**Kick-off: six-axis handling robot arm**

Our customers load presses, lathes and moulding machines by hand with parts of up to 10 kg, in cells too tight for a gantry. They need a floor-standing six-axis robot arm. We plan 600 a year.

**Work**
- Payload 12 kg, with its centre up to 50 mm in front of the tool flange and 50 mm off its axis. Stops and swings load it to 3 g (360 N at the flange).
- Reach 1.6 m from the base axis to the wrist centre. It must also reach 1 m behind its base axis without turning the base.
- Base rotation at least 270° in all. Wrist bend at least 120° each way. Flange rotation at least one turn each way.
- Base, shoulder and elbow at least 100°/s; the three wrist axes at least 300°/s.
- Repeatability ±0.2 mm.
- With the power off, every axis holds its load.

**Fits**
- Tool flange ISO 9409-1-40-4-M6.
- Four M16 floor anchors on a 380 mm square; foot within 480 mm square.
- Our existing cabinet: 200 V three-phase, one amplifier per axis, two leads ending in size 16B industrial connectors.
- At most 270 kg, set down by one hook.

**Surroundings and service**
- Indoors, 0 to 45 °C, with dust, oil mist and dripping coolant; no jets.
- Tool signals and 6 bar air must arrive at the forearm. From shoulder to wrist none of our cables may hang outside, where they catch on machine doors.
- The wrist's cables wear first. They must be renewable without removing a motor.

We have machining, welding, sheet-metal and paint shops, and the usual outside sources: forges, foundries, moulders, extruders, gear cutters, platers, electronics assemblers and makers of motion components.

## Design

## What 12 kg at full stretch asks of each axis

Stretched out, the payload's centre is 1.57 m from the shoulder: 12 × 9.81 × 1.57 = 185 N m. The links bring this to about 700 N m. That and the elbow's 185 N m are estimates until the links are weighed. J4 and J5 see 12 × 9.81 × 0.17 = 20 N m, and about 1 N m more for the wrist itself. The 3 g case is three times the static one.

| Axis | Static, N m | At 3 g | Drive, rated / peak | Brake at the joint |
|---|---|---|---|---|
| J2 shoulder | 700 | 2,100 | 782 / 2,346 | 16 × 139.65 = 2,234 |
| J3 elbow | 185 | 555 | 263 / 658 | 3.8 × 146.3 = 556 |
| J4 roll | 21 | 63 | 27 / 68 | 1.5 × 77.8 = 117 |
| J5 bend | 21 | 63 | 27 / 67 | 117 |
| J6 flange | 6 | 18 | 25 / 54 | 1.5 × 50 = 75 |

J1 sees no torque from weight, only from inertia, and takes the same drive as J2.

## Reaching behind without turning

The shoulder axis is 200 mm in front of the base axis, the upper arm is 800 mm long, and the wrist centre is 600 mm along and 110 mm above the elbow. That gives 200 + 800 + √(600² + 110²) = 1,610 mm. With the arm laid back 90° it reaches 800 + 610 − 200 = 1,210 mm behind.

| Choice | Taken | Alternative, and why it loses |
|---|---|---|
| Elbow drive | Motor and reducer at the elbow | Motor at the shoulder with a parallel rod: it saves elbow weight, but working in front and behind takes the forearm through the upper arm's line. There rod and lever also line up and pass no torque. |
| Big joints | Hollow reducer, motor beside it | Motor in line with a solid reducer: no gear pair, but the cable bundle, 21 to 28 mm thick, must pass each joint outside. |
| J5 and J6 motors | In the forearm and the wrist | At the elbow, with concentric shafts through J4: the reducer's bore is 27 mm, and the cable tube's 22 mm bore leaves no room for two shafts. We carry about 0.8 kg of stator, rotor and brake for each motor instead. |
| Leads across J5 | Flat leads wound as a clock spring | Round 6.5 mm cable: it bends to 20 mm radius at least, so in a 66 mm drum it can wind through less than half a turn. The joint swings 280°. |

The upper arm hangs beside the turret, its inner face 139 mm from the centre plane, so it swings back past the upright J1 motor.

## Gears ahead of the reducers, so that their play shrinks

J1 and J2 share one drive: a 2.2 kW motor, 25:95 spur gears of module 2 and a 36.75:1 hollow cycloidal reducer. J3 has 750 W, 24:96 and 36.57:1. J4 and J5 have 300 W, 36:56 and a 50:1 strain-wave unit; J6 has the unit alone.

The spur play is 0.24 mm at 95 mm radius. Behind 36.75:1, at full reach, it becomes 0.24 / 95 / 36.75 × 1,610 = 0.11 mm. Spur gears after the reducer would show 4 mm.

At 125°/s the J1 and J2 motors turn at 125 / 6 × 139.7 = 2,910 rpm. J4 and J5 reach 4,280 rpm at 330°/s, under the motors' 4,500 rpm limit.

The reducers' own bearings carry J1 to J3. J4's unit has none, so a crossed-roller ring of 80 × 120 × 16 mm carries the forearm. At 3 g the payload puts 360 N × 0.63 m = 227 N m on it, and forearm and wrist bring that to about 450 N m, an estimate. That is 2 × 450 / 0.1 = 9 kN at its rollers, or 10 kN with about 1 kN of side load, against 42 kN static capacity. J5 has crossed rollers on one side and a ball bearing on the other.

## Sixteen lines through turning joints

The harness runs through tubes of 52 mm bore at J1 and J2, a 35 mm liner at J3 and 22 mm at J4. It is gripped on both sides of each joint, so the free length between takes the twist.

| Joint | Free length | Twist per metre |
|---|---|---|
| J1 | 0.84 m | 180° |
| J2 | 1.15 m | 145° |
| J3 | 0.9 m | 180° |
| J4 | 0.77 m | 260° |

The cables are of a kind that bears 360° a metre. The loop between turret and shoulder lies in a fabric sleeve, held by a post and a guard.

The wrist's harness is separate. It starts at five couplers and an air fitting in the elbow, and its 15 and 10 mm plugs pass the J4 tube one by one. Lidded windows in the neck and wrist reach the J5 and J6 power plugs.

## Stops meant to bend before the reducers suffer

J1 to J3 meet rubber-faced stops 3° beyond the controller's limits. A full-speed overrun bends the steel block or pin, which is then renewed. Whether the reducers stay within their momentary torque has yet to be worked out from each stop's bending force.

## Heavy below the shoulder, light above it

J2 carries everything beyond it, so those castings are aluminium. The upper arm's waist is a 152 × 103 mm box with 8 mm walls: 2,100,000 N mm × 76 mm / 1.13 × 10⁷ mm⁴ = 14 MPa. Tripled at a window's edge that is 42 MPa, under the 60 MPa or so that sand-cast A356-T6 bears in fatigue.

| Pieces | Material | Process, and what it asks |
|---|---|---|
| Pedestal; turret | Cast iron; ductile iron | Sand cast, 3 mm stock on seats; each reducer's seats in one set-up |
| Upper arm, elbow housing and cover, collar, forearm, wrist housing | Aluminium A356 | Sand cast hollow; 600 a year pays for patterns |
| J1 stop block | Cast steel | Sand cast, foot machined |
| Side cover, cable arm, J4 motor plate, motor shields | 6061-T6 | Milled; straight walls |
| Wrist head, nose ring, encoder mounts | 6061-T6 | Turned |
| Gears and pinions | 16MnCr5 | Hobbed, case-hardened, bores ground |
| Motor shafts, cable tubes, spindle and hub, tool flange, idler studs | C45 | Turned; seal tracks hardened and ground |
| Stop pins | S355 | Turned, left soft |
| Magnet holders; J3 liner | Brass; acetal | Turned |
| Encoder caps; wrist tail | PBT-GF30; PC-ABS | Moulded with draft and even walls |
| Brackets, panel; floor plate; lids and plates | S235; galvanised steel; 5052 | Laser cut, brackets bent |
| Gaskets | Nitrile; panel's in foam | Die cut |
| Encoder board | FR4 | Etched and assembled |

Reducers, motor kits, brakes, bearings, seals, connectors, clips, cables and fasteners are bought.

## Building it, and getting back in

1. Build the six motors on a bench.
2. Fit both large reducers to the turret, lower it on the pedestal and bolt it from below; add the motors.
3. Bolt on the upper arm, then the elbow, then the collar with forearm and wrist.
4. Draw in the main harness, then the wrist's, join the elbow's two air fittings with their hose, and close the lids.

The wrist's harness goes in after every motor, so it also comes out with them in place. Each joint has two dots that face each other at zero.

## Verdict on the brief

| Target | Verdict |
|---|---|
| 12 kg, offset 50 and 50 mm, at 3 g | Not shown yet: the least margins, J2's when static, 700 of 782 N m, and J5's at 3 g, 63 of 67 N m, hang on estimated weights and gear losses. Weigh the links and load-test at 45 °C before release; a drive that falls short must grow |
| Reach 1.6 m; 1 m behind | Met: 1,610 and 1,210 mm |
| Base 270°, bend ±120°, flange ±1 turn | Met: 300°, ±140°, ±450° |
| 100 and 300°/s | Met: 120°/s or more, and 330°/s or more |
| ±0.2 mm | To be tested; the reducers' lost motion must first be specified and added to the spur gears' 0.11 mm |
| Holds with power off | Met, by the brake column |
| Tool flange, anchors, foot, cabinet | Met for flange, anchors and foot, 420 mm square; the connectors are size 16B, but their pins and J1's and J2's 27 A peaks must be checked against the cabinet |
| 270 kg, one hook | Mass met at an estimated 230 kg, to be weighed; the turret's M12 eye bolt is good for 340 kg, but the pose in which the robot hangs level is to be tested |
| Dust, mist, drips, 0 to 45 °C | To be tested; gear rooms and motors are sealed, and the upper arm's two cable windows, which would let mist and coolant in to the harness, have flush lids on gaskets. The upper window's middle lies 620 mm up the arm: 50 mm nearer the elbow, the stop pin would stand where its lid seats |
| Signals and 6 bar air at the forearm | Met; without a link between the two elbow fittings no air would pass the elbow, so a short hose joins them until the customer's valve takes its place |
| No cable outside, shoulder to wrist | Met for cables; the short air hose between the two elbow fittings lies outside, under the forearm's collar: ask the buyer whether it may, or must move inside |
| Wrist cables renewed, motors in place | Met for every lead that flexes; missed for two short leads that lie still in the wrist, which go in before the J6 motor and come out only after it. Question to the buyer before release: may these two stay so, or must the wrist grow to let their plugs past the motor? |
| 600 a year | The processes suit 12 robots a week; machine hours and suppliers' capacity are still to be worked out |

The model has neither the larger wrist nor the inside air hose that the buyer's answers may call for.

Open until release:
- Upper arm, elbow housing and elbow cover may keep small voids at their heavy places. Their first castings get X-rayed, and voids in a loaded place call for new feeders.
- The diamond pins that clock the joints must be bought ground to p6; coarser ones sit loose.
- Some screws have a short grip and rely on threadlocker: whether they keep their preload must be calculated, and longer ones on spacer sleeves fitted where they don't. Some covers are located only by their screws, which is enough, as no gear or bearing sits in them.
- Battery cells keep the encoders' turn counts and need renewing yearly. After a flat battery, the joints are reset to their dots. J4's dots also meet a full turn out, which would overtwist its harness, so look under the elbow cover first that it hangs untwisted. The model has no J4 stop that would prevent this: add one, or ask the buyer whether the look will do.

design.py (build123d, millimetres) builds the pieces and their assembly, and ends with product, the parts list, where each made piece names the folder of its shop programs. Its other words: bodies: what moves as one, the first standing still; joins: how the copies of a body hold; joints: a tree, each at 0 in the pose drawn; couples: gears, screws, belts and cables; cables: drawn only; order: each copy with the way it comes from, and how far; show: about six seconds of the product at work; stands: false if it is held, hung or bolted down; mounted: what a wall, door or bench holds; part_of: the larger machine; yearly: how many are made in a year; spec: the ratings, loads, sizes and flows of such a product; drives: what moves each axis; tools: tool points with their payload. Part 1 of 6:

FILE: design.py
from collections import defaultdict
from dataclasses import dataclass
from functools import cache
from math import acos, atan2, ceil, cos, degrees, pi, radians, sin, tan
from typing import NamedTuple

from build123d import *


# ---------------------------------------------------------------- axes
J2_X, J2_Z = 200, 475
ARM_LENGTH = 800
J4_RISE = 110
FOREARM_LENGTH = 600
FLANGE_REACH = 112
J1_POSE, J2_POSE, FOREARM_PITCH, J5_POSE = -5, -7, 8.5, 40
J3_POSE = FOREARM_PITCH + J2_POSE
J1_RANGE, J2_RANGE, J3_RANGE = (-150, 150), (-90, 160), (-70, 250)
J4_RANGE, J5_RANGE, J6_RANGE = (-200, 200), (-140, 140), (-450, 450)
PAYLOAD_KG = 12

# ---------------------------------------------------------------- shop sizes
STOCK = 3  # on the machined faces of castings
LEAD = 0.5  # lead-in chamfer
EDGE_BREAK = 0.25  # cut edges that a hand meets are broken by this much, in the programs or the tumbler
PILOT_PLAY = 0.06  # comes off each spigot
SLIP, GLUE_PLAY = 0.02, 0.05
PRESS, SHAFT_PRESS, PIN_PRESS = 0.02, 0.01, 0.04  # brake hubs and idlers; inner rings; stop pins
RING_PRESS = 0.025, 0.03  # outer rings in aluminium, to 30 across and over
RUBBER_PRESS, CAP_PRESS = 0.2, 0.35  # how much tighter rubber is than its seat
FLOAT = 0.5  # end play of a bearing that doesn't locate
NIP = 0.2  # a clamp stands this far clear of its seat, so that it bears on the bearing's ring
RACEWAY = 0.5  # its depth in an inner ring
PITCH = {2: 0.4, 2.5: 0.45, 3: 0.5, 4: 0.7, 5: 0.8, 6: 1, 8: 1.25, 10: 1.5, 12: 1.75, 16: 2, 20: 2.5}
CLEAR = {2: 2.4, 2.5: 2.9, 3: 3.4, 4: 4.5, 5: 5.5, 6: 6.6, 8: 9, 10: 11, 12: 13.5, 16: 20}
HEAD = {2: 3.8, 2.5: 4.5, 3: 5.5, 4: 7, 5: 8.5, 6: 10, 8: 13, 10: 16, 12: 18}  # ISO 4762
KEY = {2: 1.5, 2.5: 2, 3: 2.5, 4: 3, 5: 4, 6: 5, 8: 6, 10: 8, 12: 10}
SINK = {2: 4.3, 3: 6, 4: 8, 5: 10, 6: 11, 8: 15, 10: 18, 12: 20}
WASHER = {8: (8.4, 16, 1.6), 12: (13, 24, 2.5)}  # ISO 7089
SQUEEZE = 0.2  # of O-rings and flat rubber
COVER_GASKET = 1  # under the covers of encoders, brakes and plugs
GASKET_GAP = (1 - SQUEEZE) * COVER_GASKET
MARK = 3, 1  # diameter and depth of the two dots that face each other across a joint at its zero
DRILL_POINT = 118
GREASE_THREAD, GREASE_PITCH, PLUG_THREAD, NIPPLE_THREAD, GREASE_HOLE = 10, 1, 5, 8, 6
BACKLASH = 0.06  # times the module, off each wheel
GEAR_EDGE = 0.3
SEAL_CONE, TUBE_EDGE = 20, 0.8  # the angle of a cable tube's lead-in, and its chamfers


class Bearing(NamedTuple):
    name: str
    bore: float
    outside: float
    width: float
    race: float  # where the inner ring ends

    @property
    def seat(self):
        """Its bore in an aluminium housing."""
        return self.outside - RING_PRESS[self.outside > 30]


class Seal(NamedTuple):
    shaft: float
    outside: float
    width: float
    cone: float = 0  # a tube that enters it unseen starts at this diameter, DIN 3760


class Gear(NamedTuple):
    module: float
    teeth: int
    start: float
    end: float

    @property
    def radius(self):
        return self.module * self.teeth / 2

    @property
    def outside(self):
        return self.module * (self.teeth + 2)


B6000, B6001, B6002 = Bearing("6000", 10, 26, 8, 15.1), Bearing("6001", 12, 28, 8, 17.1), Bearing("6002", 15, 32, 9, 20.4)
B6203, B6204, B6205 = Bearing("6203", 17, 40, 12, 24.4), Bearing("6204", 20, 47, 14, 28.6), Bearing("6205", 25, 52, 15, 33.6)
B61807 = Bearing("61807", 35, 47, 7, 39)
ROLLER_RING = Bearing("RB8016", 80, 120, 16, 100)  # crossed rollers, 30 kN dynamic and 42 kN static: it alone carries the forearm


# ---------------------------------------------------------------- servo motors
# z = 0 is the mounting face
@dataclass(frozen=True)
class Motor:
    name: str
    watts: int
    torque: float  # N m, rated at 3000 rpm
    amps: float
    flange: float
    flange_t: float
    body: float  # across the flats of the octagon
    pilot: float
    pilot_h: float
    bolt_circle: float
    bolt: float
    bolt_length: float
    front: float  # lengths of front shield, stack, rear shield and cap
    stack: float
    rear: float
    cap: float
    room: float  # bore round the end windings
    gap: float  # bore of the stator
    bearing: Bearing
    tail_bearing: Bearing
    seal: Seal
    nose: float
    nose_from: float
    nose_to: float
    key: tuple  # DIN 6885: width, length, depth in the shaft
    end_screw: float
    end_screw_length: float
    end_washer: tuple
    core: float
    tight: float  # the rotor's shrink fit
    collar: float
    tail: float
    web: float
    brake: tuple  # diameter, length, screw, radius of the screws, their number
    brake_hub: tuple  # diameter, and across the flats of the square that the disc slides on
    brake_screw: float
    brake_torque: float
    preload: int  # N, of the wave spring behind the tail bearing
    phase: tuple  # diameter of a winding's lead, and of the hole for all three
    tie: tuple  # screw, radius, depth of its head
    cap_flats: float
    cap_wall: float
    cap_screw: tuple  # screw, radius, their number, length
    socket: tuple  # height of the power socket, and diameter of the junction bore under it
    signal: float  # height of the signal socket on the cap, clear of the encoder board
    grams: tuple  # stator, rotor, brake

    @property
    def seat(self):
        """Where the front bearing's shoulder lies."""
        return self.pilot_h - 2.5 - self.seal.width

    @property
    def room_depth(self):
        return self.front + self.seat - self.bearing.width

    @property
    def stack_end(self):
        return -self.front - self.stack

    @property
    def tail_seat(self):
        return self.stack_end - self.room_depth - self.tail_bearing.width

    @property
    def brake_face(self):
        return self.tail_seat - SPRING_GAP - self.web

    @property
    def back(self):
        return self.stack_end - self.rear

    @property
    def brake_end(self):
        return self.brake_face - self.brake[1]

    @property
    def board_face(self):
        """The encoder board's back, level with the end of its mount."""
        return self.brake_end - MOUNT_H

    @property
    def shaft_end(self):
        return self.board_face + BOARD_T + MAGNET_GAP + HOLDER_H


LARGE = Motor(name="Large", watts=2200, torque=7, amps=9, flange=130, flange_t=14, body=128, pilot=110, pilot_h=4, bolt_circle=145, bolt=8, bolt_length=25,
              front=45, stack=120, rear=83, cap=64, room=108, gap=72, bearing=B6205, tail_bearing=B6204, seal=Seal(25, 40, 7),
              nose=22, nose_from=22, nose_to=43, key=(6, 16, 3.5), end_screw=8, end_screw_length=20, end_washer=(28, 3), core=28, tight=0.04, collar=33, tail=18, web=4.5,
              brake=(90, 36, 5, 39, 3), brake_hub=(28, 23), brake_screw=50, brake_torque=16, preload=180, phase=(2, 7),
              tie=(6, 61, 65), cap_flats=106, cap_wall=3, cap_screw=(4, 58.5, 4, 12), socket=(-226, 24), signal=29, grams=(6200, 2300, 1100))
MEDIUM = Motor(name="Medium", watts=750, torque=2.4, amps=4, flange=80, flange_t=8, body=78, pilot=70, pilot_h=3, bolt_circle=90, bolt=5, bolt_length=16,
               front=28, stack=52, rear=54, cap=24, room=64, gap=42, bearing=B6203, tail_bearing=B6002, seal=Seal(17, 28, 5),
               nose=14, nose_from=15, nose_to=30, key=(5, 12, 3), end_screw=5, end_screw_length=14, end_washer=(18, 2), core=20, tight=0.03, collar=23, tail=12, web=3.5,
               brake=(52, 25, 3, 22, 2), brake_hub=(20, 16), brake_screw=35, brake_torque=3.8, preload=80, phase=(1.1, 4),
               tie=(4, 36, 24), cap_flats=62, cap_wall=2, cap_screw=(3, 35, 4, 8), socket=(-118, 13), signal=15, grams=(1050, 330, 330))
SMALL = Motor(name="Small", watts=300, torque=0.95, amps=1.6, flange=60, flange_t=6, body=60, pilot=50, pilot_h=3, bolt_circle=70, bolt=4, bolt_length=14,
              front=20, stack=42, rear=44, cap=27, room=48, gap=31, bearing=B6002, tail_bearing=B6000, seal=Seal(15, 26, 4),
              nose=11, nose_from=5, nose_to=18.5, key=(4, 10, 2.5), end_screw=4, end_screw_length=10, end_washer=(16, 2), core=14, tight=0.025, collar=19.5, tail=8, web=2.5,
              brake=(40, 20, 3, 16.5, 2), brake_hub=(15, 12), brake_screw=30, brake_torque=1.5, preload=50, phase=(1.1, 4),
              tie=(3, 27.5, 22), cap_flats=48, cap_wall=2, cap_screw=(2.5, 27, 4, 8), socket=(-91, 13), signal=18, grams=(480, 140, 170))
MOTORS = LARGE, MEDIUM, SMALL
TAIL_FLAT, TAIL_RELIEF = 1, 0.1  # the flat drives the brake's hub, which slides freely up to its seat
AIR_GAP = 0.6
SPRING_GAP, SPRING_FREE = 1.2, 2.5
FLANGE_CORD, FLANGE_GROOVE = 1.5, 2
BRAKE_DISC = 9, 5, 12  # the disc's back and front, and the hub's end, behind the brake's face
BRAKE_TURN, HUB_PLAY = 150, 0.1
ANGLED_PLUG, TALL_PLUG, PLUG_SLANT = (62, 52), (13, 8.5), 65  # height and length; the small encoders' leads leave at a slant
TALL_MOUTH = TALL_PLUG[0] - 3.75, TALL_PLUG[1]
ROUND_SOCKET = 35, 3, 27, 3  # of the large motor: its flange's width and thickness, between its screws, their size
ROUND_BARREL, ROUND_PITCH = (22, 5, 15), 1.5  # its thread, from and to
LOW_SOCKET, LOW_NOSE = (26, 20, 4), (12, 9, 3.5)  # of the others: length, width and height of its flange, and of its insert
LOW_SCREW, LOW_SOCKET_SPOTS, LOW_PLUG_SPOTS, LOW_GRIP = 2, ((-10.5, 0), (10.5, 0)), ((0, -7), (0, 7)), 5
LOW_PLUG, LOW_GLAND = (22, 19, 11), (9.5, 19)  # length, width, height; how high and how far out the cable leaves
FLAT_PLUG, FLAT_MOUTH = (22, 19, 9), (6.5, 14)  # the same for J6's flat lead
SOCKET_BACK = 2  # how far a power socket reaches into its junction bore
CAP_DRAFT, CAP_EDGE, CAP_PAD_ROOT = 1, 3.5, 2
ROOT_SHARE = 0.5  # the mouldings' inside corners are rounded with half their wall
BOARD_D, BOARD_T, BOARD_HOLES, BOARD_HOLE, BOARD_SCREW = 38, 1.6, 32, 2.2, (2, 6)
BOARD_PLUG = 11, 1.5  # the mouth of its side-entry header, on the cap's side: how far beyond the middle from the socket, and how high
MOUNT_H, MOUNT_FLOOR, MOUNT_TOWER, MOUNT_GAP = 19, 5, 41, 26  # it holds the board true to the shaft, clear of the cap
MAGNET_D, MAGNET_H, MAGNET_GAP = 6, 3, 2.5  # magnetised across its diameter
HOLDER_D, HOLDER_H, HOLDER_STEM = 9, 6, 4  # brass, so that the steel shaft doesn't short the magnet's field
ENCODER_PLUG = 16, 1  # on the large cap: thread, pitch
CAP_DIMPLE = 10, 0.6  # in the middle of the large cap's top
PLUG_PEG, PLUG_TURNS = (2, 1.5, 11), (-45, 45)  # a peg keeps it from turning: diameter, length, radius; the way it points on J1 and on J2
POWER_PLUG_D, SIGNAL_PLUG_D, SIGNAL_STEM = 30, 27, 7
ENCODER_SOCKET, TALL_STEM = (8, 0.5), 3.5  # on the others, and how far it reaches in
SOCKET_NUTS = {16: (20, 3, 1), 12: (15, 2.5, 1), 8: (10, 1.5, 0.5)}  # by thread: across the flats, thickness, pitch
CAP_SKIRT, CAP_PAD = 14, (6, 40, 48)  # the pad under the large cap's socket: how proud, width, height
J1_MOTOR_TURN = 20


# ---------------------------------------------------------------- main joints
# z = 0 is the motor's face
@dataclass(frozen=True)
class Drive:
    name: str
    rated: int  # N m
    ratio: float
    motor: Motor
    pinion: Gear
    wheel: Gear
    wall: float
    lobe: tuple  # the pinion's room: diameter, depth
    pilot: float
    outside: float
    carrier: float
    levels: tuple  # the case's pilot, its flange from and to, its end, and the carrier's face
    case_screws: tuple  # screw, radius, number, length
    carrier_screws: tuple
    wheel_screws: tuple
    wheel_web: float
    sleeve: tuple  # bore, spigot, flange
    tube_bore: float
    tube_flange: tuple
    seal: Seal
    dowel: float
    grease: tuple  # inlet and drain of the gear room, seen from the motor; the reducer's outlet lies beyond its carrier
    grams: tuple  # case, carrier, input

    @property
    def offset(self):
        return self.pinion.radius + self.wheel.radius

    @property
    def face(self):
        return self.levels[-1]

    @property
    def total(self):
        return self.ratio * self.wheel.teeth / self.pinion.teeth


MAIN = Drive(name="Main", rated=980, ratio=36.75, motor=LARGE, pinion=Gear(2, 25, 22, 44), wheel=Gear(2, 95, 23, 43), wall=18, lobe=(58, 58),
             pilot=198, outside=238, carrier=176, levels=(52, 66, 90, 122, 130), case_screws=(10, 110, 10, 40), carrier_screws=(12, 70, 8, 35),
             wheel_screws=(6, 47, 6, 16), wheel_web=10, sleeve=(64, 78, 108), tube_bore=52, tube_flange=(84, 4), seal=Seal(60, 75, 8, 56), dowel=10,
             grease=((-18, -60), (-22, 80)), grams=(5500, 12500, 1100))
ELBOW_DRIVE = Drive(name="Elbow", rated=265, ratio=36.57, motor=MEDIUM, pinion=Gear(1.5, 24, 15, 31), wheel=Gear(1.5, 96, 16, 30), wall=12, lobe=(44, 40),
                    pilot=150, outside=180, carrier=130, levels=(38, 48, 63, 88, 94), case_screws=(6, 83, 10, 25), carrier_screws=(8, 48, 8, 25),
                    wheel_screws=(5, 36, 4, 14), wheel_web=8, sleeve=(48, 60, 84), tube_bore=39, tube_flange=(62, 3), seal=Seal(45, 58, 7, 41.5), dowel=8,
                    grease=((8, 56), (8, -56)), grams=(2400, 4900, 550))
LINER_BORE, LINER_COLLAR, LINER_MOUTH, LINER_PLAY = 35, (52, 1.5), (44, 18, 3.5, 8), 0.2  # in the J3 tube: its collar; its bell mouth's diameter, length, flare and radius
CARRIER_PILOT = 4
DOWEL_LENGTH = 20
DIAMOND_LAND, DIAMOND_ANGLE, DIAMOND_PLAY = 0.25, 30, 0.04  # a diamond pin's lands, as a share of its diameter; the slope of its flats; what comes off its head
DIAMOND_GRIP, DIAMOND_EDGE = 0.02, 0.4  # its shank is p6, pressed into an H7 hole; the chamfer that seats where the reaming ends
O_CORD = 2

# flat hollow strain-wave unit of J4 and J5, size 25: z = 0 is its fixed face, +z runs to the output
WAVE_RATIO, WAVE_TORQUES = 50, (27, 69)  # N m, rated and peak
WAVE_BODY, WAVE_FLANGE, WAVE_LENGTH, WAVE_FLANGE_T = 84, 110, 24, 10
WAVE_SHAFT, WAVE_BORE, WAVE_PILOT, WAVE_SPIGOT, WAVE_HOLE = 38, 27, 60, 2, 41
WAVE_FIXED = 4, 36, 6, 14  # screw, radius, number, length
WAVE_OUT = 5, 49, 6
WAVE_WALL = 7
WRIST_PINION, PINION_HUB = Gear(1.25, 36, 14, 24), 24  # it passes the motor's pilot bore
WRIST_WHEEL = Gear(1.25, 56, -22, -12)
IDLER = Gear(1.25, 52, 0, 10)
WHEEL_SCREWS, WHEEL_WEB, WHEEL_RECESS = (3, 32.5, 4, 8), (-18.5, -15), 44  # screw, circle, number, length; the web that they clamp on the input's end
WRIST_OFFSET = WRIST_PINION.radius + WRIST_WHEEL.radius
WRIST_MOTOR_FACE = WRIST_WHEEL.start - WRIST_PINION.start  # J4's motor, from the unit's fixed face

# ---------------------------------------------------------------- pedestal
FOOT, FOOT_T, FOOT_CORNER = 420, 15, 11
ANCHOR_SPAN, ANCHOR, ANCHOR_SEAT, ANCHOR_WASHER = 380, 16, 13, (17, 30, 3)
ANCHOR_LENGTH = ANCHOR_SEAT + ANCHOR_WASHER[2]
FOOT_RELIEF = 160, 3
FOOT_NOTCH = 170, -150
MASTER_X, MASTER_Y, MASTER_D = 200, (-77, -51, 51, 77), 8  # two threads and, between them, two reamed holes take the mastering fixture
JACK_AT, RIM_HOLE = (-192, 155), (-105, -169, 44)  # threads for levelling screws, and for the cell's earth strap
COLUMN_FOOT_R, COLUMN_TOP_R, COLUMN_BLEND, COLUMN_WALL = 166, 156, 20, 9
SHELF_Z, SHELF_T, STOP_CIRCLE_R, STOP_STEP, STOP_SCREW, STOP_DOWEL = 235, 28, 141, 22.5, 12, 10
NECK_R, SEAM_Z, SEAM_GAP = 124, 263, 4
BOX_X, BOX_Z = -112, 206
WINDOW = 210, 120, 110  # the connector window's width, height and middle
PANEL = 250, 158, 5
PANEL_SCREW, FOAM_T, PANEL_SPACER = 5, 3, (5.3, 10, 2)  # the spacers stop the panel when its foam is squeezed by a third
PLUG_Y, PLUG_CUT, PLUG_HOLES = (-76, -24), (35, 86), (32, 103)  # size 16B industrial connectors
CELL_Y, CELL_CUT, CELL_HOLES = 38, (44, 84), 98
PANEL_PART_T, PLUG_DEPTH, CELL_DEPTH, CELL_LID = 4, 18, 40, 22
INLET_AT, EARTH_AT, AIR_THREAD = (88, -30), (88, 29), (10, 1)
EARTH_SCREW, LUG_T, LUG_REACH, LUG_HEIGHT = 5, 1, 8, 9  # earth points
PEDESTAL_EARTH, ARM_EARTH = (-44, 0), (-20, 170)
FLOOR_Z, FLOOR_R, FLOOR_BACK, FLOOR_LUG, FLOOR_SCREW = 8, 152, -95, (22, 14), 5  # a plate under the harness's loop, on four lugs: their width and height
FLOOR_SPOTS, FLOOR_DRAINS, FLOOR_DRAIN = ((101, 101), (-80, 142)), ((-60, 60), (60, 60)), 8
BASE_CLIP_AT = 30, 96  # the harness is clamped here, lower than its pins, so that water drips off it
RIB_T, RIB_TOP, RIB_TIP = 18, 92, 222
DATA_PLATE = 64, 36, 1
DATA_PLATE_AT = -50, 178
STOP_BASE = 128, 155, 22, 42  # inner and outer radius, height, half angle
STOP_SEAT = 20  # the height of the spot faces under its screws
STOP_POST = (131, 6), (158, 20), 59  # its half width inside and outside, its height; an overrun at full speed bends it, and the block is renewed

# ---------------------------------------------------------------- turret
DECK_Z = 408
SKIRT_R, SKIRT_TOP = 128, 318
TRAY_R, TRAY_RIM, TRAY_WALL, TRAY_FAR = 168, 408, 9, 128
DRUM_R = 116
MOTOR_BOX = -198, 80, 332  # rear end, half width, underside
CHEEK_Y, CHEEK_T, CHEEK_TOP, CHEEK_HALF, CHEEK_WIDE = -40, 36, 682, 89, 108
CHEEK_HOLES = (-45, 196), (45, 196), (81, 123), (81, 95), (96, 28), (80, -36), (-81, 123), (-81, 95)
CHEEK_MOUTH, CHEEK_DROP = 92, 54
BOSS_R, BOSS_END, BOSS_ROOM = 146, 86, 134
KEEL = 250, 38, 293  # front, half width, underside
BEAM = -80, 342, 376  # side, underside, top
BUFFER, BUFFER_STUD = (32, 16, 8), 10  # diameter, height, thread
# J2's and J3's lugs strike sideways on sleeved pins of mild steel. An overrun at full speed and load bends the pin, which takes up its energy
# at about the reducer's momentary torque, five times the rated one
J2_PIN, J2_SLEEVE = (20, 24, 26, 2, 39), (20, 40, 37)  # diameter, length in the seat, the collar's diameter and end, the tip; bore, outside, length
J3_PIN, J3_SLEEVE, J3_PIN_SUNK = (14, 22, 19, 2, 30), (14, 32, 18), 12
J1_BUFFER_AT = 146, 285
J2_BUFFER_R, J2_BUFFER_ANGLES, J2_PAD_Y, J2_PAD_R = 170, (-77.5, 205.5), 72, 22
GEAR_WALL = 10  # round the J1 gears, where they pass the J2 reducer
EYE_AT, EYE_THREAD = (250, 34, 650), 12
NIPPLE_AT, NIPPLE_SLOPE, GREASE_WAY = (-112, 142, 322), 55, (7, 80)  # angle, radius, height
COLLAR_D, COLLAR_TOP = 82, 432  # it stands round the J1 tube, and a gland on it shuts the way in and grips every cable
GLAND_H, GLAND_FLANGE_T, GLAND_BODY, GLAND_RUBBER, GLAND_SPREAD, GLAND_SCREWS = 14, 6, 60, 48, 1.3, (4, 35, 4, 14)  # screw, radius, number, length
GLAND_SQUEEZE = 1.2  # of its rubber insert, all round
POST_Y, POST_X, POST_W, POST_TOP, POST_FOOT, POST_ARM = 42, -4, 66, 720, 40, 72
POST_PAD = 10  # the cast pad under the post's foot
GUARD_ANGLE, GUARD_R, GUARD_Z, GUARD_W, GUARD_H, GUARD_FOOT = -47, 166, 396, 50, 78, 38
BRACKET_T, BRACKET_SCREW, BRACKET_EDGE = 5, 6, 10
SLEEVE_R, SLEEVE_WALL, SLEEVE_FOLD, SLEEVE_RINGS, SLEEVE_GATHER = 32, 1.5, 7, 26, 3
SLEEVE_SWELLS = (6, 6, 4), (20, 3, -6)  # the ring, over how many rings, and by how much: it billows, and is drawn in at the guard
SLEEVE_WAY = ((POST_X, -20, POST_TOP - BRACKET_T - SLEEVE_R, 0), (POST_X, -62, POST_TOP - BRACKET_T - SLEEVE_R, 55), (-32, -112, 620, 90), (-128, -126, 505, 52), (-82, -118, 445, 52),
              (30, -112, 445, 90), (112, -76, 447, 90), (J2_X, -84, J2_Z, 40), (J2_X, CHEEK_Y + 1, J2_Z, 0))

# ---------------------------------------------------------------- upper arm: z along it, x forward
ARM_NEAR, ARM_TAPER, ARM_FAR, ARM_WALL, ARM_EDGE = 139, 202, 242, 8, 12
HUB_HALF, HUB_R, HUB_TOP, HUB_BACK = 122, 134, (178, 96), 118
WAIST = (250, 76), (705, 75)
HEAD_R, HEAD_BACK = 95, 84
ARM_WINDOW = 78, 62
ARM_WINDOWS = 186, 620  # their middles: a driver reaches the lower lid's screws past the J2 boss, and the upper lid lies clear of the elbow's stop pin and lug
WINDOW_LID, WINDOW_SEAT, WINDOW_LID_SCREW = (98, 82), 3, 3  # the seat is milled this deep, so that the lid lies flush on its gasket
ARM_LUG = 27, 188, 20  # angle from the arm, tip radius, thickness
HUB_LID, HEAD_LID, LID_T, LID_SCREW, LID_RIM = 204, 142, 2, 4, 14
J3_BUFFER_AT = 52, 692
CORE_PLUG = (-38, 655), 22
ARM_CLIP_AT, ARM_FIXTURE_AT = (38, 165), (13, 652)  # the harness is clamped behind the lower window; a screw shuts the upper thread, which holds the arm while it is machined

# ---------------------------------------------------------------- elbow: x along the forearm, z up from J3
J3_FACE, J3_MOTOR_DROP = 68, 15
ELBOW_BOSS_R, ELBOW_BOSS_END = 98, 137
J3_LUG = 25.5, 8.5, 132  # its angle, half angle and radius
FLANGE_X, FLANGE_T, FAR_WALL = 55, 12, 6
BUTTRESS = 117, 190, -60, 10  # far side, top, rear end, wall: it braces the front wall on the J3 boss
COVER_SIDE, COVER_UPPER, COVER_TOP, COVER_BOTTOM, COVER_REAR = -100, -84, 198, -96, -220
COVER_WALL, COVER_EDGE, COVER_RIM = 4, 12, 8
COVER_SCREW = 5
COVER_FRONT_SCREWS = (-76, 190), (-93, 102), (-93, 5), (-92, -82), (24, 191)
COVER_SIDE_SCREWS = (-112, -106), (-66, -105), (-120, 202)
COVER_LUG = -70, 16
BLACK_PLATE = 110, 112, 1
BLACK_PLATE_X = -150
SLOTS, SLOT = ((-28, 45), (28, 45), (-28, -1), (28, 1), (-28, -47), (28, -45)), (30, 7, 3)  # length, height, slant
NOSE_R, NOSE_X, CASING_HALF, CASING_TOP, CASING_CHIN = 76, 165, 82, 89, (38, -104)
CASING_X = FLANGE_X + FLANGE_T
CASING_SCREW, CASING_SCREWS, CASING_DOWELS = 8, ((-56, 62), (56, 62), (-56, -48), (56, -48)), ((-66, 8), (0, 74))
CASING_PAD_X, CASING_PAD_HOLES = 77, (56, 12, -32)
OUTLET_BOX = 120, -34, -106, 2  # front, far side, underside, top
OUTLET_FACE = 111
SOCKET_AT, AIR_AT = (-72, -76), ((-78, -32), (-54, -26))
TOOL_SOCKET, WRIST_SOCKET, SOCKET_HEIGHT, FITTING_HEIGHT, FLUSH_HEIGHT = (16, 1), 12, 12, 22, 7
J4_SEAL, J4_TUBE_SEAL = Seal(110, 130, 8), Seal(26, 37, 7, 23.4)
OUTER_SEALS = MAIN.seal, ELBOW_DRIVE.seal, J4_SEAL, J4_TUBE_SEAL  # they face dirt, and have a dust lip
NECK_X, J4_BEARING_X, J4_ROOM = 168, 128, 112
NOSE_BORE, NOSE_SEAT = 140, J4_BEARING_X + ROLLER_RING.width  # of the dark ring, which clamps the roller ring and carries the seal
NOSE_SCREWS = 4, 64.5, (70, 20, -20, -52), 17, 25  # they draw it in from behind: screw, radius, angles on each side, grip, length
J4_NIPPLE_AT, J4_NIPPLE_SINK = (122, -67), (20, 12)
J4_PLATE_T, J4_PLATE_SCREW = 9, 5
J4_MOTOR_X = CASING_X - J4_PLATE_T
J4_UNIT_X = J4_MOTOR_X - WRIST_MOTOR_FACE
J4_OUTPUT_X = J4_UNIT_X + WAVE_LENGTH
SPINDLE_LENGTH, SPINDLE_SPIGOT, SPINDLE_BORE, SPINDLE_SHOULDER, SPINDLE_FLANGE_T = NECK_X - J4_OUTPUT_X, 88, 60, 89, 15
SPINDLE_HUB_D, SPINDLE_HUB_T = 108, J4_BEARING_X - J4_OUTPUT_X
SPINDLE_SCREWS = 4, 35, 8, 14, 4.5  # through the hub: screw, radius, number, length, depth of the heads
J4_TUBE_BORE, J4_TUBE_FLANGE = 22, (40, 3)
DOWEL, DOWEL_SHORT = 5, 12
# on pads inside the far wall stand the stay that clamps the harness behind the J3 tube, the stay of the wrist's couplers, and the clip of the wrist's harness
STAY_PAD_Y, STAY_W, STAY_FOOT, STAY_H, STAY_SPAN, STAY_CLIP_Y = 64, 30, 36, 30, 14, 45
JACK_PAD_Y, JACK_PAD_T, JACK_STAY_AT, JACK_STAY_SIZES = 63, 16, (-16, 154), (3, 54, 30, 89)  # the stay's thickness, width, foot and height; its pad lets a driver pass to the collar's screw
WALL_PAD_Y, WRIST_CLIP_AT = 58, (-140, 150)

# ---------------------------------------------------------------- forearm: x along it from J3's level, z up from J4
# rows: x, near side, far side, half height near and far, corner radius near and far
NECK_ROWS = (NECK_X - STOCK, -60, 60, 60, 60, 59, 59), (205, -61, 59, 59, 58, 57, 56), (265, -77, 55, 58, 54, 42, 48), (325, -96, 51, 60, 49, 19, 30), (368, -100, 50, 62, 47, 10, 16)
NECK_BORE = 46
SIDE_Y, SIDE_T, SIDE_EDGE = -100, 8, 6
SIDE_FROM, SIDE_FULL, SIDE_TO, SIDE_HALF, SIDE_CORNER = 368, 420, 676, 66, 38
SIDE_SEAT = SIDE_Y + SIDE_T
GASKET_T, GASKET_SEAT = 1.5, 5  # in a recess round the gear room
SIDE_SCREW = 5
SIDE_SCREWS = (380, 49), (484, 55), (563, 55), (651, 48)
SIDE_PLUGS = (410, 32), (410, -32), (FOREARM_LENGTH, 0)
GEAR_FLOOR, GEAR_ROOM = -75, 44
FORK_ROOT, FORK_NEAR, FORK_FAR, FOREARM_WALL = 470, -50, 47, 6
NECK_PAD = 354, 22, 72, 43  # middle, width, height, between its holes
J5_UNIT_Y = GEAR_FLOOR + WAVE_WALL
J5_MOTOR_Y = J5_UNIT_Y + WRIST_WHEEL.end + WRIST_PINION.start
IDLER_X = [FOREARM_LENGTH - WRIST_WHEEL.radius - k * IDLER.radius for k in (1, 3)]
J5_MOTOR_X = IDLER_X[1] - IDLER.radius - WRIST_PINION.radius
MOTOR_WELL = 360, 447, 34
STUD_PILOT, STUD_SCREW, STUD_COLLAR, STUD_WASHER = 10, 4, 5, (15, 1)
# the wrist's harness is clamped on a rib across the neck; a window in the far side reaches the clip and, through a notch, the screws of J5's plug
NECK_CLIP_X, NECK_RIB, KEY_NOTCH = 295, (18, 14), (36, 14)  # the rib's width and depth; the notch's top and half width
NECK_WINDOW, NECK_WINDOW_X, NECK_WINDOW_Y, NECK_LID, NECK_LID_SCREW = (70, 48), 289, 58, (90, 68), 3
WRIST_OUTLETS, OUTLET_Z = ((368, 10), (336, 10)), -55
DUCT_FROM, DUCT_HALF, DUCT_T, DUCT_FLOOR, DUCT_WALL = 338, 41, 26, 13, 8
DUCT_RELIEF, DUCT_BOSS = 4, 52  # the wrist's head and plug lid pass them by 2 and more
DUCT_SCREW, DUCT_SCREWS, DUCT_DOWELS = 5, ((352, 22), (459, 22)), ((352, 0), (459, 0))
DUCT_LID_SCREW, DUCT_LID_SCREWS = 3, ((345, 34), (410, 37), (475, 37), (540, 37), (605, 36.5), (632, 18.5))
# J6's leads cross J5 flat, wound like a clock spring between a spool on the trunnion and a drum in the cable arm: 2 turns lie on the drum, 3 on the spool,
# and J5's range takes them from 2.1 to 2.9. They only bend flatwise. Their ends are moulded into the spool and the coupler, so they unplug as one
DRUM_D, DRUM_WALL, DRUM_SLOT = 2 * (DUCT_HALF - DUCT_WALL), 5, 8
SPIRAL_TURNS, SPIRAL_CORNERS, COUPLER_PINS = 2.5, 19, 6  # turns with J5 at zero; the two leads lie this far from the coupler's middle
COUPLER, COUPLER_X, COUPLER_EAR, COUPLER_SCREW = (48, 26, 12.5), 502, (18, 4), (3, 8)  # length, width, height; its ears' reach and thickness

# ---------------------------------------------------------------- wrist: x along J6 from J5
WRIST_HALF, WRIST_HEIGHTS, WRIST_FROM, WRIST_TO, WRIST_EDGE = 44, (42, 50), -68, 58, 9
J6_MOTOR_X, WRIST_ROOM, WRIST_CHANNEL = 42, 66, (39, 36)
TAIL_LENGTH, TAIL_BASE, TAIL_END, TAIL_WALL = 30, (86, 69), (78, 56), 2.5
TAIL_SCREW, TAIL_SCREWS = 3, ((-22, 38), (22, 38))
TRUNNION_END, TRUNNION_BORE = 56, 24  # J6's plugs pass it
HUB_SOCKET, HUB_SCREW, HUB_SCREW_R = (34.5, 4, 8), 2, 14.75  # in the trunnion's end: its flange's diameter and thickness, and how far it reaches in
SPOOL, SPOOL_NOSE, SPOOL_SCREW_R, SPOOL_GRIP = (23, 12.3, 3.8), (8, 14, 6), 8, 4  # its core, height and the step where the leads enter; its nose's sizes
PLUG_WINDOW, PLUG_WINDOW_X, PLUG_LID, PLUG_LID_SCREW = (29, 44), -48, (39, 64), 3  # over J6's power plug
J6_PORT, J6_PORT_BOSS = (49, -14, 50), 17  # the nipple on top; the outlet lies opposite
HEAD_D, HEAD_END = 97, 95
J6_RATIO, J6_FLANGE, J6_BODY, J6_OUTPUT, J6_FLANGE_T, J6_FACE = 50, 92, 72, 66, 10, 97  # strain-wave unit, size 20
J6_TORQUES = 25, 56
HEAD_GAP = 0.3  # behind the head, so that it bears on the unit's flange
J6_SCREWS, J6_OUT_SCREWS = (4, 42, 6, 40), (4, 29.5, 6, 12)
TOOL_D, TOOL_BACK, TOOL_PILOT, TOOL_DOWEL = 88, 106, 1.5, (4, 10)
TOOL_SPIGOT, TOOL_RECESS, TOOL_CIRCLE, TOOL_SCREW, TOOL_PIN = 50, 25, 40, 6, 6  # ISO 9409-1-40-4-M6
TOOL_CAP = 20, 4  # shuts the grease in


# ---------------------------------------------------------------- harness where it runs inside
class Bundle(NamedTuple):
    d: float
    lanes: dict  # where each line lies in it

    @property
    def clip(self):
        """Its clips are a size smaller, so that their lining grips it."""
        return f"Cable clip {self.d - CLIP_GRIP}"

    @property
    def height(self):
        """Of its middle above a clip's seat."""
        return self.d / 2 + CLIP_WALL

    @property
    def reach(self):
        """From a clip's screw to its middle."""
        return self.height + CLIP_FOOT


class Jack(NamedTuple):
    """A socket that is put through a stay from behind, and the plug that screws into it."""
    name: str
    thread: float
    mount: float
    body: tuple  # diameter, length
    nose: float
    plug: tuple


# screened cables that bear 360 degrees of twist a metre; the power cables have four cores of 1.5, 0.75 or 0.5 mm2, and a pair for the brake
LINES = {"J1 power": 10, "J2 power": 10, "J3 power": 7.5, "J4 power": 6.5, "J5 power": 6.5, "J6 power": 6.5, "J1 encoder": 6, "J2 encoder": 6,
         **dict.fromkeys(("J3 encoder", "J4 encoder", "J5 encoder", "J6 encoder", "elbow tool", "wrist tool", "elbow air", "wrist air"), 4), "arm earth": 3}
FLAT_POWER, FLAT_SIGNAL = 2, 1.5  # the thickness of J6's flat leads, which are 11 wide and have the same cores
LEAST_BEND = 3.1  # diameters
CLIP_WALL, CLIP_TAB, CLIP_W, CLIP_FOOT, CLIP_SCREW, CLIP_GRIP = 3, 2, 12, 9, 5, 1  # rubber-lined steel clips, DIN 3016-1
BASE_BUNDLE = Bundle(28, {"J1 power": (-9, 0), "J2 power": (8.9, 1.1), "J3 power": (7, -7.5), "J4 power": (-0.3, -2.6), "J5 power": (3.4, 7.3), "J6 power": (-7.1, 8),
                          "J1 encoder": (-7.6, -8), "J2 encoder": (1.2, -10.9), "J3 encoder": (8.7, 8.3), "J4 encoder": (-3.9, -11.4), "J5 encoder": (-2.4, 2.4), "J6 encoder": (-1.9, 6.8),
                          "elbow tool": (0.9, 12), "wrist tool": (1.9, 2.2), "elbow air": (-3.2, 11.6), "arm earth": (-1.5, -7.3)})
ARM_BUNDLE = Bundle(21, {"J3 power": (5.8, -3.5), "J4 power": (-5, -5.2), "J5 power": (2.4, 2.7), "J6 power": (-6, 4), "J3 encoder": (8.3, 1.8), "J4 encoder": (0, -8.5),
                         "J5 encoder": (-8.3, -0.8), "J6 encoder": (-2.2, 0), "elbow tool": (2.8, 8), "wrist tool": (0, -3.4), "elbow air": (-2.6, 8.1), "arm earth": (3.5, -8.3)})
WRIST_BUNDLE = Bundle(15, {"J5 power": (-4.2, -0.1), "J6 power": (2.6, 3.3), "J5 encoder": (-2.4, 4.9), "J6 encoder": (5.2, -1.6), "wrist tool": (-2.3, -5), "wrist air": (1.8, -5.2)})
# the wrist's harness has plugs of its own in the elbow, which pass the J4 tube one by one
POWER_JACK, SIGNAL_JACK, JACK_THREAD = Jack("Power", 12, 16, (19, 22), 11, (15, 40)), Jack("Signal", 8, 12, (14, 16), 9, (10, 32)), 6
JACKS = {"J5 power": (POWER_JACK, 12, 35), "J6 power": (POWER_JACK, 12, 67), "J5 encoder": (SIGNAL_JACK, -14, 29), "J6 encoder": (SIGNAL_JACK, -14, 52), "wrist tool": (SIGNAL_JACK, -14, 75)}  # across and up the stay


# ================================================================ sketches and features
def polar(radius, angle):
    return radius * cos(radians(angle)), radius * sin(radians(angle))


def ring(number, radius, start=0.0, about=(0, 0)):
    return [(about[0] + x, about[1] + y) for x, y in (polar(radius, start + k * 360 / number) for k in range(number))]


def both(corners):
    """An outline from its right half."""
    return [*corners, *[(-c[0], *c[1:]) for c in reversed(corners)]]


def above_and_below(spots):
    return [(x, side * y) for x, y in spots for side in (1, -1)]


def box_corners(x0, y0, x1, y1, radius=0):
    return [(x0, y0, radius), (x1, y0, radius), (x1, y1, radius), (x0, y1, radius)]


def centred(width, height, radius=0, at=(0, 0)):
    return box_corners(at[0] - width / 2, at[1] - height / 2, at[0] + width / 2, at[1] + height / 2, radius)


def octagon(flats, radius):
    return [(x, y, radius) for x, y in ring(8, flats / 2 / cos(pi / 8), 22.5)]


def inset(corners, by):
    """The corners of an anticlockwise outline, moved inward."""
    moved = []
    for before, corner, after in zip([corners[-1], *corners], corners, [*corners[1:], corners[0]]):
        here = Vector(*corner[:2])
        a, b = (here - Vector(*before[:2])).normalized(), (Vector(*after[:2]) - here).normalized()
        point = here + Vector(-a.Y - b.Y, a.X + b.X) * (by / (1 + a.dot(b)))
        radius = corner[2] if len(corner) > 2 else 0
        moved.append((point.X, point.Y, radius and max(radius - by * (1 if a.cross(b).Z > 0 else -1), 2)))
    return moved


def outline(corners, plane=Plane.XY):
    """A face from corners (x, y) or (x, y, radius)."""
    runs = []
    for before, corner, after in zip([corners[-1], *corners], corners, [*corners[1:], corners[0]]):
        here, radius = Vector(*corner[:2]), corner[2] if len(corner) > 2 else 0
        a, b = (Vector(*before[:2]) - here).normalized(), (Vector(*after[:2]) - here).normalized()
        half = acos(max(-1, min(1, a.dot(b)))) / 2
        reach = radius / tan(half)
        runs.append((here + a * reach, here + (a + b).normalized() * (radius / sin(half) - radius) if radius else None, here + b * reach))
    edges = []
    for (start, middle, end), following in zip(runs, [*runs[1:], runs[0]]):
        if middle is not None:
            edges.append(Edge.make_three_point_arc(start, middle, end))
        if (following[0] - end).length > 1e-6:
            edges.append(Edge.make_line(end, following[0]))
    return plane * Face(Wire(edges))


def disc(diameter, plane=Plane.XY, at=(0, 0)):
    return plane * Face(Wire.make_circle(diameter / 2, Plane((*at, 0))))


def level(z):
    """Seen from above: x, y."""
    return Plane.XY.offset(z)


def underside(z):
    """Seen from below: x, -y."""
    return Plane((0, 0, z), x_dir=(1, 0, 0), z_dir=(0, 0, -1))


def near(y):
    """Seen from -y: x, z."""
    return Plane.XZ.offset(-y)


def far(y):
    """Seen from +y: x, -z."""
    return Plane((0, y, 0), x_dir=(1, 0, 0), z_dir=(0, 1, 0))


def front(x):
    """Seen from +x: y, z."""
    return Plane.YZ.offset(x)


def rear(x):
    """Seen from -x: -y, z."""
    return Plane((x, 0, 0), x_dir=(0, -1, 0), z_dir=(-1, 0, 0))


def moved(plane, x=0, y=0, z=0, turn=0):
    return Plane(plane.location * Pos(x, y, z) * Rot(0, 0, turn))


def facing_back(plane, z=0):
    """The plane at z, seen from its other side; x stays."""
    return Plane(plane.location * Pos(0, 0, z) * Rot(180, 0, 0))


def pad(corners, plane, height, mode=Mode.ADD):
    """Extrudes an outline along the plane's normal."""
    extrude(outline(corners, plane), amount=height, dir=plane.z_dir, mode=mode)


def boss(diameter, plane, height, at=(0, 0), mode=Mode.ADD):
    extrude(disc(diameter, plane, at), amount=height, dir=plane.z_dir, mode=mode)


def turn(profile, plane=Plane.XY, mode=Mode.ADD):
    """Revolves a profile (radius, z) about the plane's normal."""
    revolve(outline(profile, Plane(plane.location * Plane.XZ.location)), Axis(plane.origin, plane.z_dir), mode=mode)


def stepped(start, outside, inside=(), edge=LEAD):
    """The profile of a turned piece: steps (diameter, to z) outside and inside, upward from start, with its edges broken."""
    def side(steps):
        return [point for (d, z), z0 in zip(steps, [start, *[s[1] for s in steps]]) for point in ((d / 2, z0), (d / 2, z))]

    points = side(outside) + side(inside or [(0, outside[-1][1])])[::-1]
    profile = []
    for before, corner, after in zip([points[-1], *points], points, [*points[1:], points[0]]):
        a, b = Vector(*corner) - Vector(*before), Vector(*after) - Vector(*corner)
        if corner[0] and a.cross(b).Z > 0 and edge:
            size = min(edge, a.length * 0.4, b.length * 0.4)
            profile += [(p.X, p.Y) for p in (Vector(*corner) - a.normalized() * size, Vector(*corner) + b.normalized() * size)]
        else:
            profile.append(corner)
    return profile


def rounded_block(corners, plane, height, radius):
    """An extrusion with the edges of both ends rounded."""
    with BuildPart() as block:
        pad(corners, plane, height)
        ends = block.faces().filter_by(Axis(plane.origin, plane.z_dir))
        fillet([edge for end in ends for edge in end.edges()], radius)
    return block.part


def drafted(face, top, radius=0):
    """A moulded block from a level face up to top, with its upper edges rounded."""
    with BuildPart() as block:
        extrude(face, amount=top - face.center().Z, taper=CAP_DRAFT)
        if radius:
            fillet(block.faces().sort_by(Axis.Z)[-1].edges(), radius)
    return block.part


def shelves(body, faces, top, radius):
    """Moulded shelves round a body. The fillet in which they meet its wall runs out at their edges."""
    with BuildPart() as shelf:
        add(body)
        boss(body.bounding_box().diagonal, level(0), top)
        fillet(shelf.faces().filter_by(Plane.XY).filter_by_position(Axis.Z, top - 0.1, top + 0.1)[0].inner_wires().edges(), radius)
    return [shelf.part & drafted(face, top + radius) for face in faces]

@dataclass
class Holes:
    """Drilled, tapped or reamed from a plane whose normal points out of the metal."""
    plane: Plane
    spots: list
    d: float
    depth: float
    kind: str = "drill"
    sink: tuple = ()  # counterbore: diameter, depth
    pitch: float = 0
    rise: float = 0  # metal that stands above the plane
    through: float = 0  # how deep the drill runs on under a pin's seat, so that the pin can be driven out

    @property
    def lead(self):
        return self.pitch or PITCH[self.d]

    @property
    def drill(self):
        return {"drill": self.d, "ream": self.d - (0.2 if self.d < 13 else 0.5)}.get(self.kind) or round((self.d - self.lead) * 20) / 20

    @property
    def drill_depth(self):
        return self.through or self.depth + (2.5 * self.lead if self.kind == "tap" else 1.5 if self.kind == "ream" else 0)

    def profile(self):
        if not self.depth:
            return [(0, self.rise), (self.sink[0] / 2, self.rise), (self.sink[0] / 2, -self.sink[1]), (0, -self.sink[1])]
        mouth = [(self.sink[0] / 2, self.rise), (self.sink[0] / 2, -self.sink[1]), (self.d / 2, -self.sink[1])] if self.sink else [(self.d / 2, self.rise)]
        pilot = [(self.drill / 2, -self.depth), (self.drill / 2, -self.drill_depth)] if self.kind != "drill" else []
        return [(0, self.rise), *mouth, (self.d / 2, -self.depth), *pilot, (0, -self.drill_depth - self.drill / 2 / tan(radians(DRILL_POINT / 2)))]

    def solids(self):
        tool = Solid.revolve(outline(self.profile(), Plane.XZ), 360, Axis.Z)
        return [self.plane.location * Pos(*spot) * tool for spot in self.spots]


@dataclass
class Bore:
    """A round seat or recess, sunk from a plane; cored is the hole that is there before."""
    plane: Plane
    d: float
    depth: float
    at: tuple = (0, 0)
    cored: float = 0
    lead: float = 0
    rise: float = 0
    fit: bool = False

    def solids(self):
        r = self.d / 2
        mouth = [(0, 0), (r + self.lead, 0), (r, -self.lead)] if self.lead else [(0, self.rise), (r, self.rise)]
        return [self.plane.location * Pos(*self.at) * Solid.revolve(outline([*mouth, (r, -self.depth), (0, -self.depth)], Plane.XZ), 360, Axis.Z)]


@dataclass
class Groove:
    """A ring sunk into a face; d is its inside."""
    plane: Plane
    d: float
    width: float
    depth: float

    def solids(self):
        return [self.plane.location * Solid.revolve(outline(box_corners(self.d / 2, -self.depth, self.d / 2 + self.width, 0), Plane.XZ), 360, Axis.Z)]


@dataclass
class Pocket:
    """An outline milled down to its plane from rise above it; island is the diameter of a spigot that stays."""
    plane: Plane
    corners: list
    rise: float = STOCK
    island: float = 0

    def solids(self):
        cut = Solid.extrude(outline(self.corners, self.plane), self.plane.z_dir * self.rise)
        if self.island:
            r = self.island / 2
            spigot = outline([(0, -1), (r, -1), (r, self.rise - LEAD), (r - LEAD, self.rise), (r - LEAD, self.rise + 1), (0, self.rise + 1)], Plane.XZ)
            cut = cut.cut(self.plane.location * Solid.revolve(spigot, 360, Axis.Z))
        return [cut]


def spot_face(plane, diameter, at=(0, 0), cored=0, rise=STOCK):
    return Bore(plane, diameter, 0, at, cored, rise=rise)


def tapped(plane, spots, d, depth, **more):
    return Holes(plane, spots, d, depth, "tap", **more)


def machine(features):
    """Takes seats, pockets and holes out of the piece that is being built."""
    add([solid for feature in features for solid in feature.solids()], mode=Mode.SUBTRACT)


def flat(features):
    """The features of all set-ups."""
    return [feature for group in features.values() for feature in group]


def clearance(plane, spots, screw, wall, sink=0):
    """Holes for screws through a wall, with counterbores of that depth."""
    return Holes(plane, list(spots), CLEAR[screw], wall + 0.5, sink=(SINK[screw], sink) if sink else ())


def grease_ports(plane, spots, wall, **more):
    return tapped(plane, list(spots), GREASE_THREAD, wall + 2, pitch=GREASE_PITCH, **more)


def zero_mark(plane, radius, angle):
    """A dot drilled into the rim of a joint, whose axis is the plane's normal."""
    return Holes(Plane(plane.location * Rot(0, 0, angle) * front(radius).location), [(0, 0)], *MARK, rise=1)


def flipped(spots):
    return [(x, -y) for x, y in spots]


def mirrored(spots):
    return [(-x, y) for x, y in spots]


def teeth(gear):
    """Involute teeth of 20 degrees, with a tooth on +x."""
    pressure = radians(20)
    base, root, tip = gear.radius * cos(pressure), gear.radius - 1.25 * gear.module, gear.outside / 2
    half = (pi / 2 - BACKLASH) / gear.teeth + tan(pressure) - pressure
    start = max(base, root)

    def flank(radius, side, middle):
        angle = acos(min(base / radius, 1))
        return polar(radius, middle + side * degrees(half - tan(angle) + angle))

    edges, step = [], 360 / gear.teeth
    for middle in (k * step for k in range(gear.teeth)):
        for side in (-1, 1):
            edges.append(Edge.make_three_point_arc(*(flank(r, side, middle) for r in (start, (start + tip) / 2, tip))))
            if root < start:
                edges.append(Edge.make_line(flank(root, side, middle), flank(start, side, middle)))
        edges.append(Edge.make_three_point_arc(flank(tip, -1, middle), polar(tip, middle), flank(tip, 1, middle)))
        edges.append(Edge.make_three_point_arc(flank(root, 1, middle), polar(root, middle + step / 2), flank(root, -1, middle + step)))
    return level(gear.start) * Face(Wire(edges))


def add_teeth(gear):
    extrude(teeth(gear), amount=gear.end - gear.start, dir=(0, 0, 1))


def bore_wall(start, steps):
    """The wall of a stepped bore with its lead-ins, from the top down."""
    return stepped(start, [(400, steps[-1][1])], steps, GEAR_EDGE)[4:]


def cut_bore(start, steps):
    wall = bore_wall(start, steps)
    turn([(0, wall[0][1]), *wall, (0, start)], mode=Mode.SUBTRACT)


def keyway_top(bore, key):
    """From the axis to the bottom of the hub's keyway, for a square key."""
    return bore / 2 + key[0] - key[2] + 0.2


def cut_keyway(bore, key, start, end):
    pad(box_corners(0, -key[0] / 2, keyway_top(bore, key), key[0] / 2), level(start - 1), end - start + 2, Mode.SUBTRACT)


def key_plane(shaft, key, z):
    """The floor of a keyseat on +x, with its own x along the shaft."""
    return Plane((shaft / 2 - key[2], 0, z), x_dir=(0, 0, 1), z_dir=(1, 0, 0))


def keyseat(shaft, key, z):
    return Pocket(key_plane(shaft, key, z), centred(key[1], key[0], key[0] / 2), key[2] + 0.5)


# ================================================================ where the drives lie in their links
J1_DRIVE = Plane((0, 0, DECK_Z), x_dir=(-1, 0, 0), z_dir=(0, 0, -1))
J2_DRIVE = Plane((J2_X, CHEEK_Y, J2_Z), x_dir=(0, 0, 1), z_dir=(0, 1, 0))
J3_DRIVE = moved(far(J3_FACE), turn=180 - J3_MOTOR_DROP)
J1_OUTPUT = level(DECK_Z - MAIN.face)
J2_OUTPUT = near(CHEEK_Y + MAIN.face)
J3_OUTPUT = moved(near(J3_FACE + ELBOW_DRIVE.face), y=ARM_LENGTH)
J4_UNIT = front(J4_UNIT_X)
J5_UNIT = moved(far(J5_UNIT_Y), x=FOREARM_LENGTH)
J1_MOTOR = moved(J1_DRIVE, x=MAIN.offset, turn=-90 + J1_MOTOR_TURN)
J2_MOTOR = moved(J2_DRIVE, x=MAIN.offset, turn=-90)
J3_MOTOR = moved(J3_DRIVE, x=ELBOW_DRIVE.offset, turn=90)
J4_MOTOR = moved(front(J4_MOTOR_X), y=-WRIST_OFFSET, turn=180)
J5_MOTOR = moved(near(J5_MOTOR_Y), x=J5_MOTOR_X, turn=180)
J6_MOTOR = front(J6_MOTOR_X)


def case_spots(drive):
    return ring(drive.case_screws[2], drive.case_screws[1], 180 / drive.case_screws[2])


def carrier_spots(drive):
    return ring(drive.carrier_screws[2], drive.carrier_screws[1], 180 / drive.carrier_screws[2])


def flange_spots(motor, about=(0, 0)):
    return ring(4, motor.bolt_circle / 2, 45, about)


def carrier_grip(drive):
    """The wall that the carrier's screws pass."""
    return drive.carrier_screws[3] - 1.25 * drive.carrier_screws[0] - 1


def gear_room(drive, shroud, end):
    """The cored room for gears and reducer in the link that carries the motor."""
    mouth, room = drive.seal.shaft / 2 - 1, drive.pilot / 2 - STOCK
    seat = drive.levels[1] + STOCK
    return [(0, -30), (mouth, -30), (mouth, drive.wall + STOCK), (room, drive.wall + STOCK, 3), (room, seat), (shroud, seat, 3), (shroud, end + 20), (0, end + 20)]


def motor_side(drive, plane, motor_face, grease):
    """Seat and threads for the motor, the pinion's room and the grease ports."""
    motor, out = drive.motor, facing_back(motor_face)
    return [Bore(out, motor.pilot, motor.pilot_h + 1, lead=LEAD, fit=True), Bore(out, *drive.lobe),
            tapped(out, flange_spots(motor), motor.bolt, drive.wall + 1 + 2 * PITCH[motor.bolt]), grease_ports(facing_back(plane), grease, drive.wall)]


def reducer_side(drive, plane, shroud, end):
    """Seat, pilot and threads for the reducer's case, the floor of the gear room, and the seat of the cable tube's seal."""
    seat, floor, seal, (screw, _, _, length) = moved(plane, z=drive.levels[1]), moved(plane, z=drive.wall), drive.seal, drive.case_screws
    return [spot_face(seat, drive.outside + 3, cored=drive.pilot - 2 * STOCK, rise=end - drive.levels[1] if shroud < drive.outside / 2 + 1.5 else STOCK),
            Bore(seat, drive.pilot, drive.levels[1] - drive.wall, cored=drive.pilot - 2 * STOCK, lead=LEAD, fit=True),
            spot_face(floor, drive.pilot - 2, cored=seal.shaft - 2, rise=2 * STOCK),
            Bore(floor, seal.outside, seal.width + 1, cored=seal.shaft - 2, lead=1, fit=True), Bore(floor, seal.shaft + 4, drive.wall + STOCK + 1, cored=seal.shaft - 2),
            tapped(seat, case_spots(drive), screw, length - drive.levels[2] + drive.levels[1] + 2 * PITCH[screw])]


def carrier_side(drive, plane):
    """Pilot, screw holes, dowel hole and grease outlet for the reducer's carrier, whose face lies on the plane."""
    screw, radius = drive.carrier_screws[:2]
    return [Bore(moved(plane, z=CARRIER_PILOT), drive.carrier, CARRIER_PILOT, cored=drive.tube_bore, lead=LEAD, fit=True),
            Holes(plane, carrier_spots(drive), CLEAR[screw], carrier_grip(drive) + STOCK),
            Holes(plane, [(radius, 0)], drive.dowel, DOWEL_LENGTH / 2, "ream"), grease_ports(plane, [(-radius, 0)], carrier_grip(drive) + STOCK)]


def carrier_heads(drive, plane):
    """Spot faces under the carrier's screws and their washers, and under the grease plug."""
    screw, radius = drive.carrier_screws[:2]
    return Holes(facing_back(plane, -carrier_grip(drive)), [*carrier_spots(drive), (-radius, 0)], CLEAR[screw], 0, sink=(WASHER[screw][1] + 1, 0), rise=STOCK + 3)


def wave_pilot(plane):
    """The seat of a strain-wave unit's fixed face."""
    return Bore(moved(plane, z=WAVE_SPIGOT), WAVE_BODY, WAVE_SPIGOT, cored=WAVE_HOLE, lead=LEAD, fit=True)


def stay_spots(foot):
    """The screws in a stay's foot."""
    return above_and_below([(foot - BRACKET_EDGE, STAY_SPAN / 2)])


def clip_thread(seat, bundle, depth):
    """The seat has the bundle along its y, over the origin."""
    return tapped(seat, [(-bundle.reach, 0)], CLIP_SCREW, depth)


WAVE_FIXED_SPOTS = ring(WAVE_FIXED[2], WAVE_FIXED[1], 30)
WAVE_OUT_SPOTS, WAVE_DOWEL_SPOT = ring(WAVE_OUT[2], WAVE_OUT[1]), [(0, WAVE_OUT[1])]


# ================================================================ pedestal
def column_radius(z):
    return COLUMN_FOOT_R + (COLUMN_TOP_R - COLUMN_FOOT_R) * (z - FOOT_T) / (SHELF_Z - FOOT_T)


DATA_FACE = near(-round(column_radius(DATA_PLATE_AT[1])) - 1)
DATA_SPOTS = [(side * (DATA_PLATE[0] / 2 - 4), 0) for side in (-1, 1)]
PANEL_FACE = moved(rear(BOX_X), y=WINDOW[2])
PANEL_SPOTS = [(x * (PANEL[0] / 2 - 9), y * (PANEL[1] / 2 - 9)) for x in (-1, 0, 1) for y in (-1, 1)]
ANCHOR_SPOTS = [(x * ANCHOR_SPAN / 2, y * ANCHOR_SPAN / 2) for x in (-1, 1) for y in (-1, 1)]
CEILING = underside(J1_OUTPUT.origin.Z - carrier_grip(MAIN) - 2)
FLOOR_SEAT = underside(FLOOR_Z)
BASE_CLIP_SEAT = moved(level(FLOOR_Z + FLOOR_LUG[1]), *BASE_CLIP_AT, turn=-90)
STOP_SPOTS = [polar(STOP_CIRCLE_R, k * STOP_STEP) for k in (-1.5, -0.5, 0.5, 1.5)]
STOP_DOWEL_SPOTS = [polar(STOP_CIRCLE_R, k * STOP_STEP) for k in (-1, 1)]


def pedestal_room():
    top = J1_OUTPUT.origin.Z
    ceiling, mouth = CEILING.origin.Z, MAIN.tube_bore / 2 + 1
    with BuildPart() as room:
        turn([(0, -10), (COLUMN_FOOT_R - COLUMN_WALL + 1, -10), (COLUMN_TOP_R - COLUMN_WALL, SHELF_Z - SHELF_T, 12), (NECK_R - 14, SHELF_Z - SHELF_T, 6), (NECK_R - 16, ceiling - 8, 10),
              (MAIN.carrier / 2 - 2, ceiling, 10), (mouth, ceiling, 6), (mouth, top + 20), (0, top + 20)])
        pad(both([(COLUMN_FOOT_R - COLUMN_WALL - 1, -10), (column_radius(BOX_Z) - COLUMN_WALL - 2, BOX_Z - COLUMN_WALL, 8)]), front(BOX_X), -BOX_X)
        split(bisect_by=front(BOX_X + 13))
        # the lugs of the floor plate, and the tongue under the harness's clip
        width, height = FLOOR_LUG
        for x, y in above_and_below(FLOOR_SPOTS):
            pad(box_corners(-width / 2, -width / 2, 2 * width, width / 2, 10), moved(level(FLOOR_Z), x, y, turn=degrees(atan2(y, max(x, 0)))), height, Mode.SUBTRACT)
        pad(box_corners(-FLOOR_R, -width / 2, 10, width / 2, 10), BASE_CLIP_SEAT, -height, Mode.SUBTRACT)
    return room.part
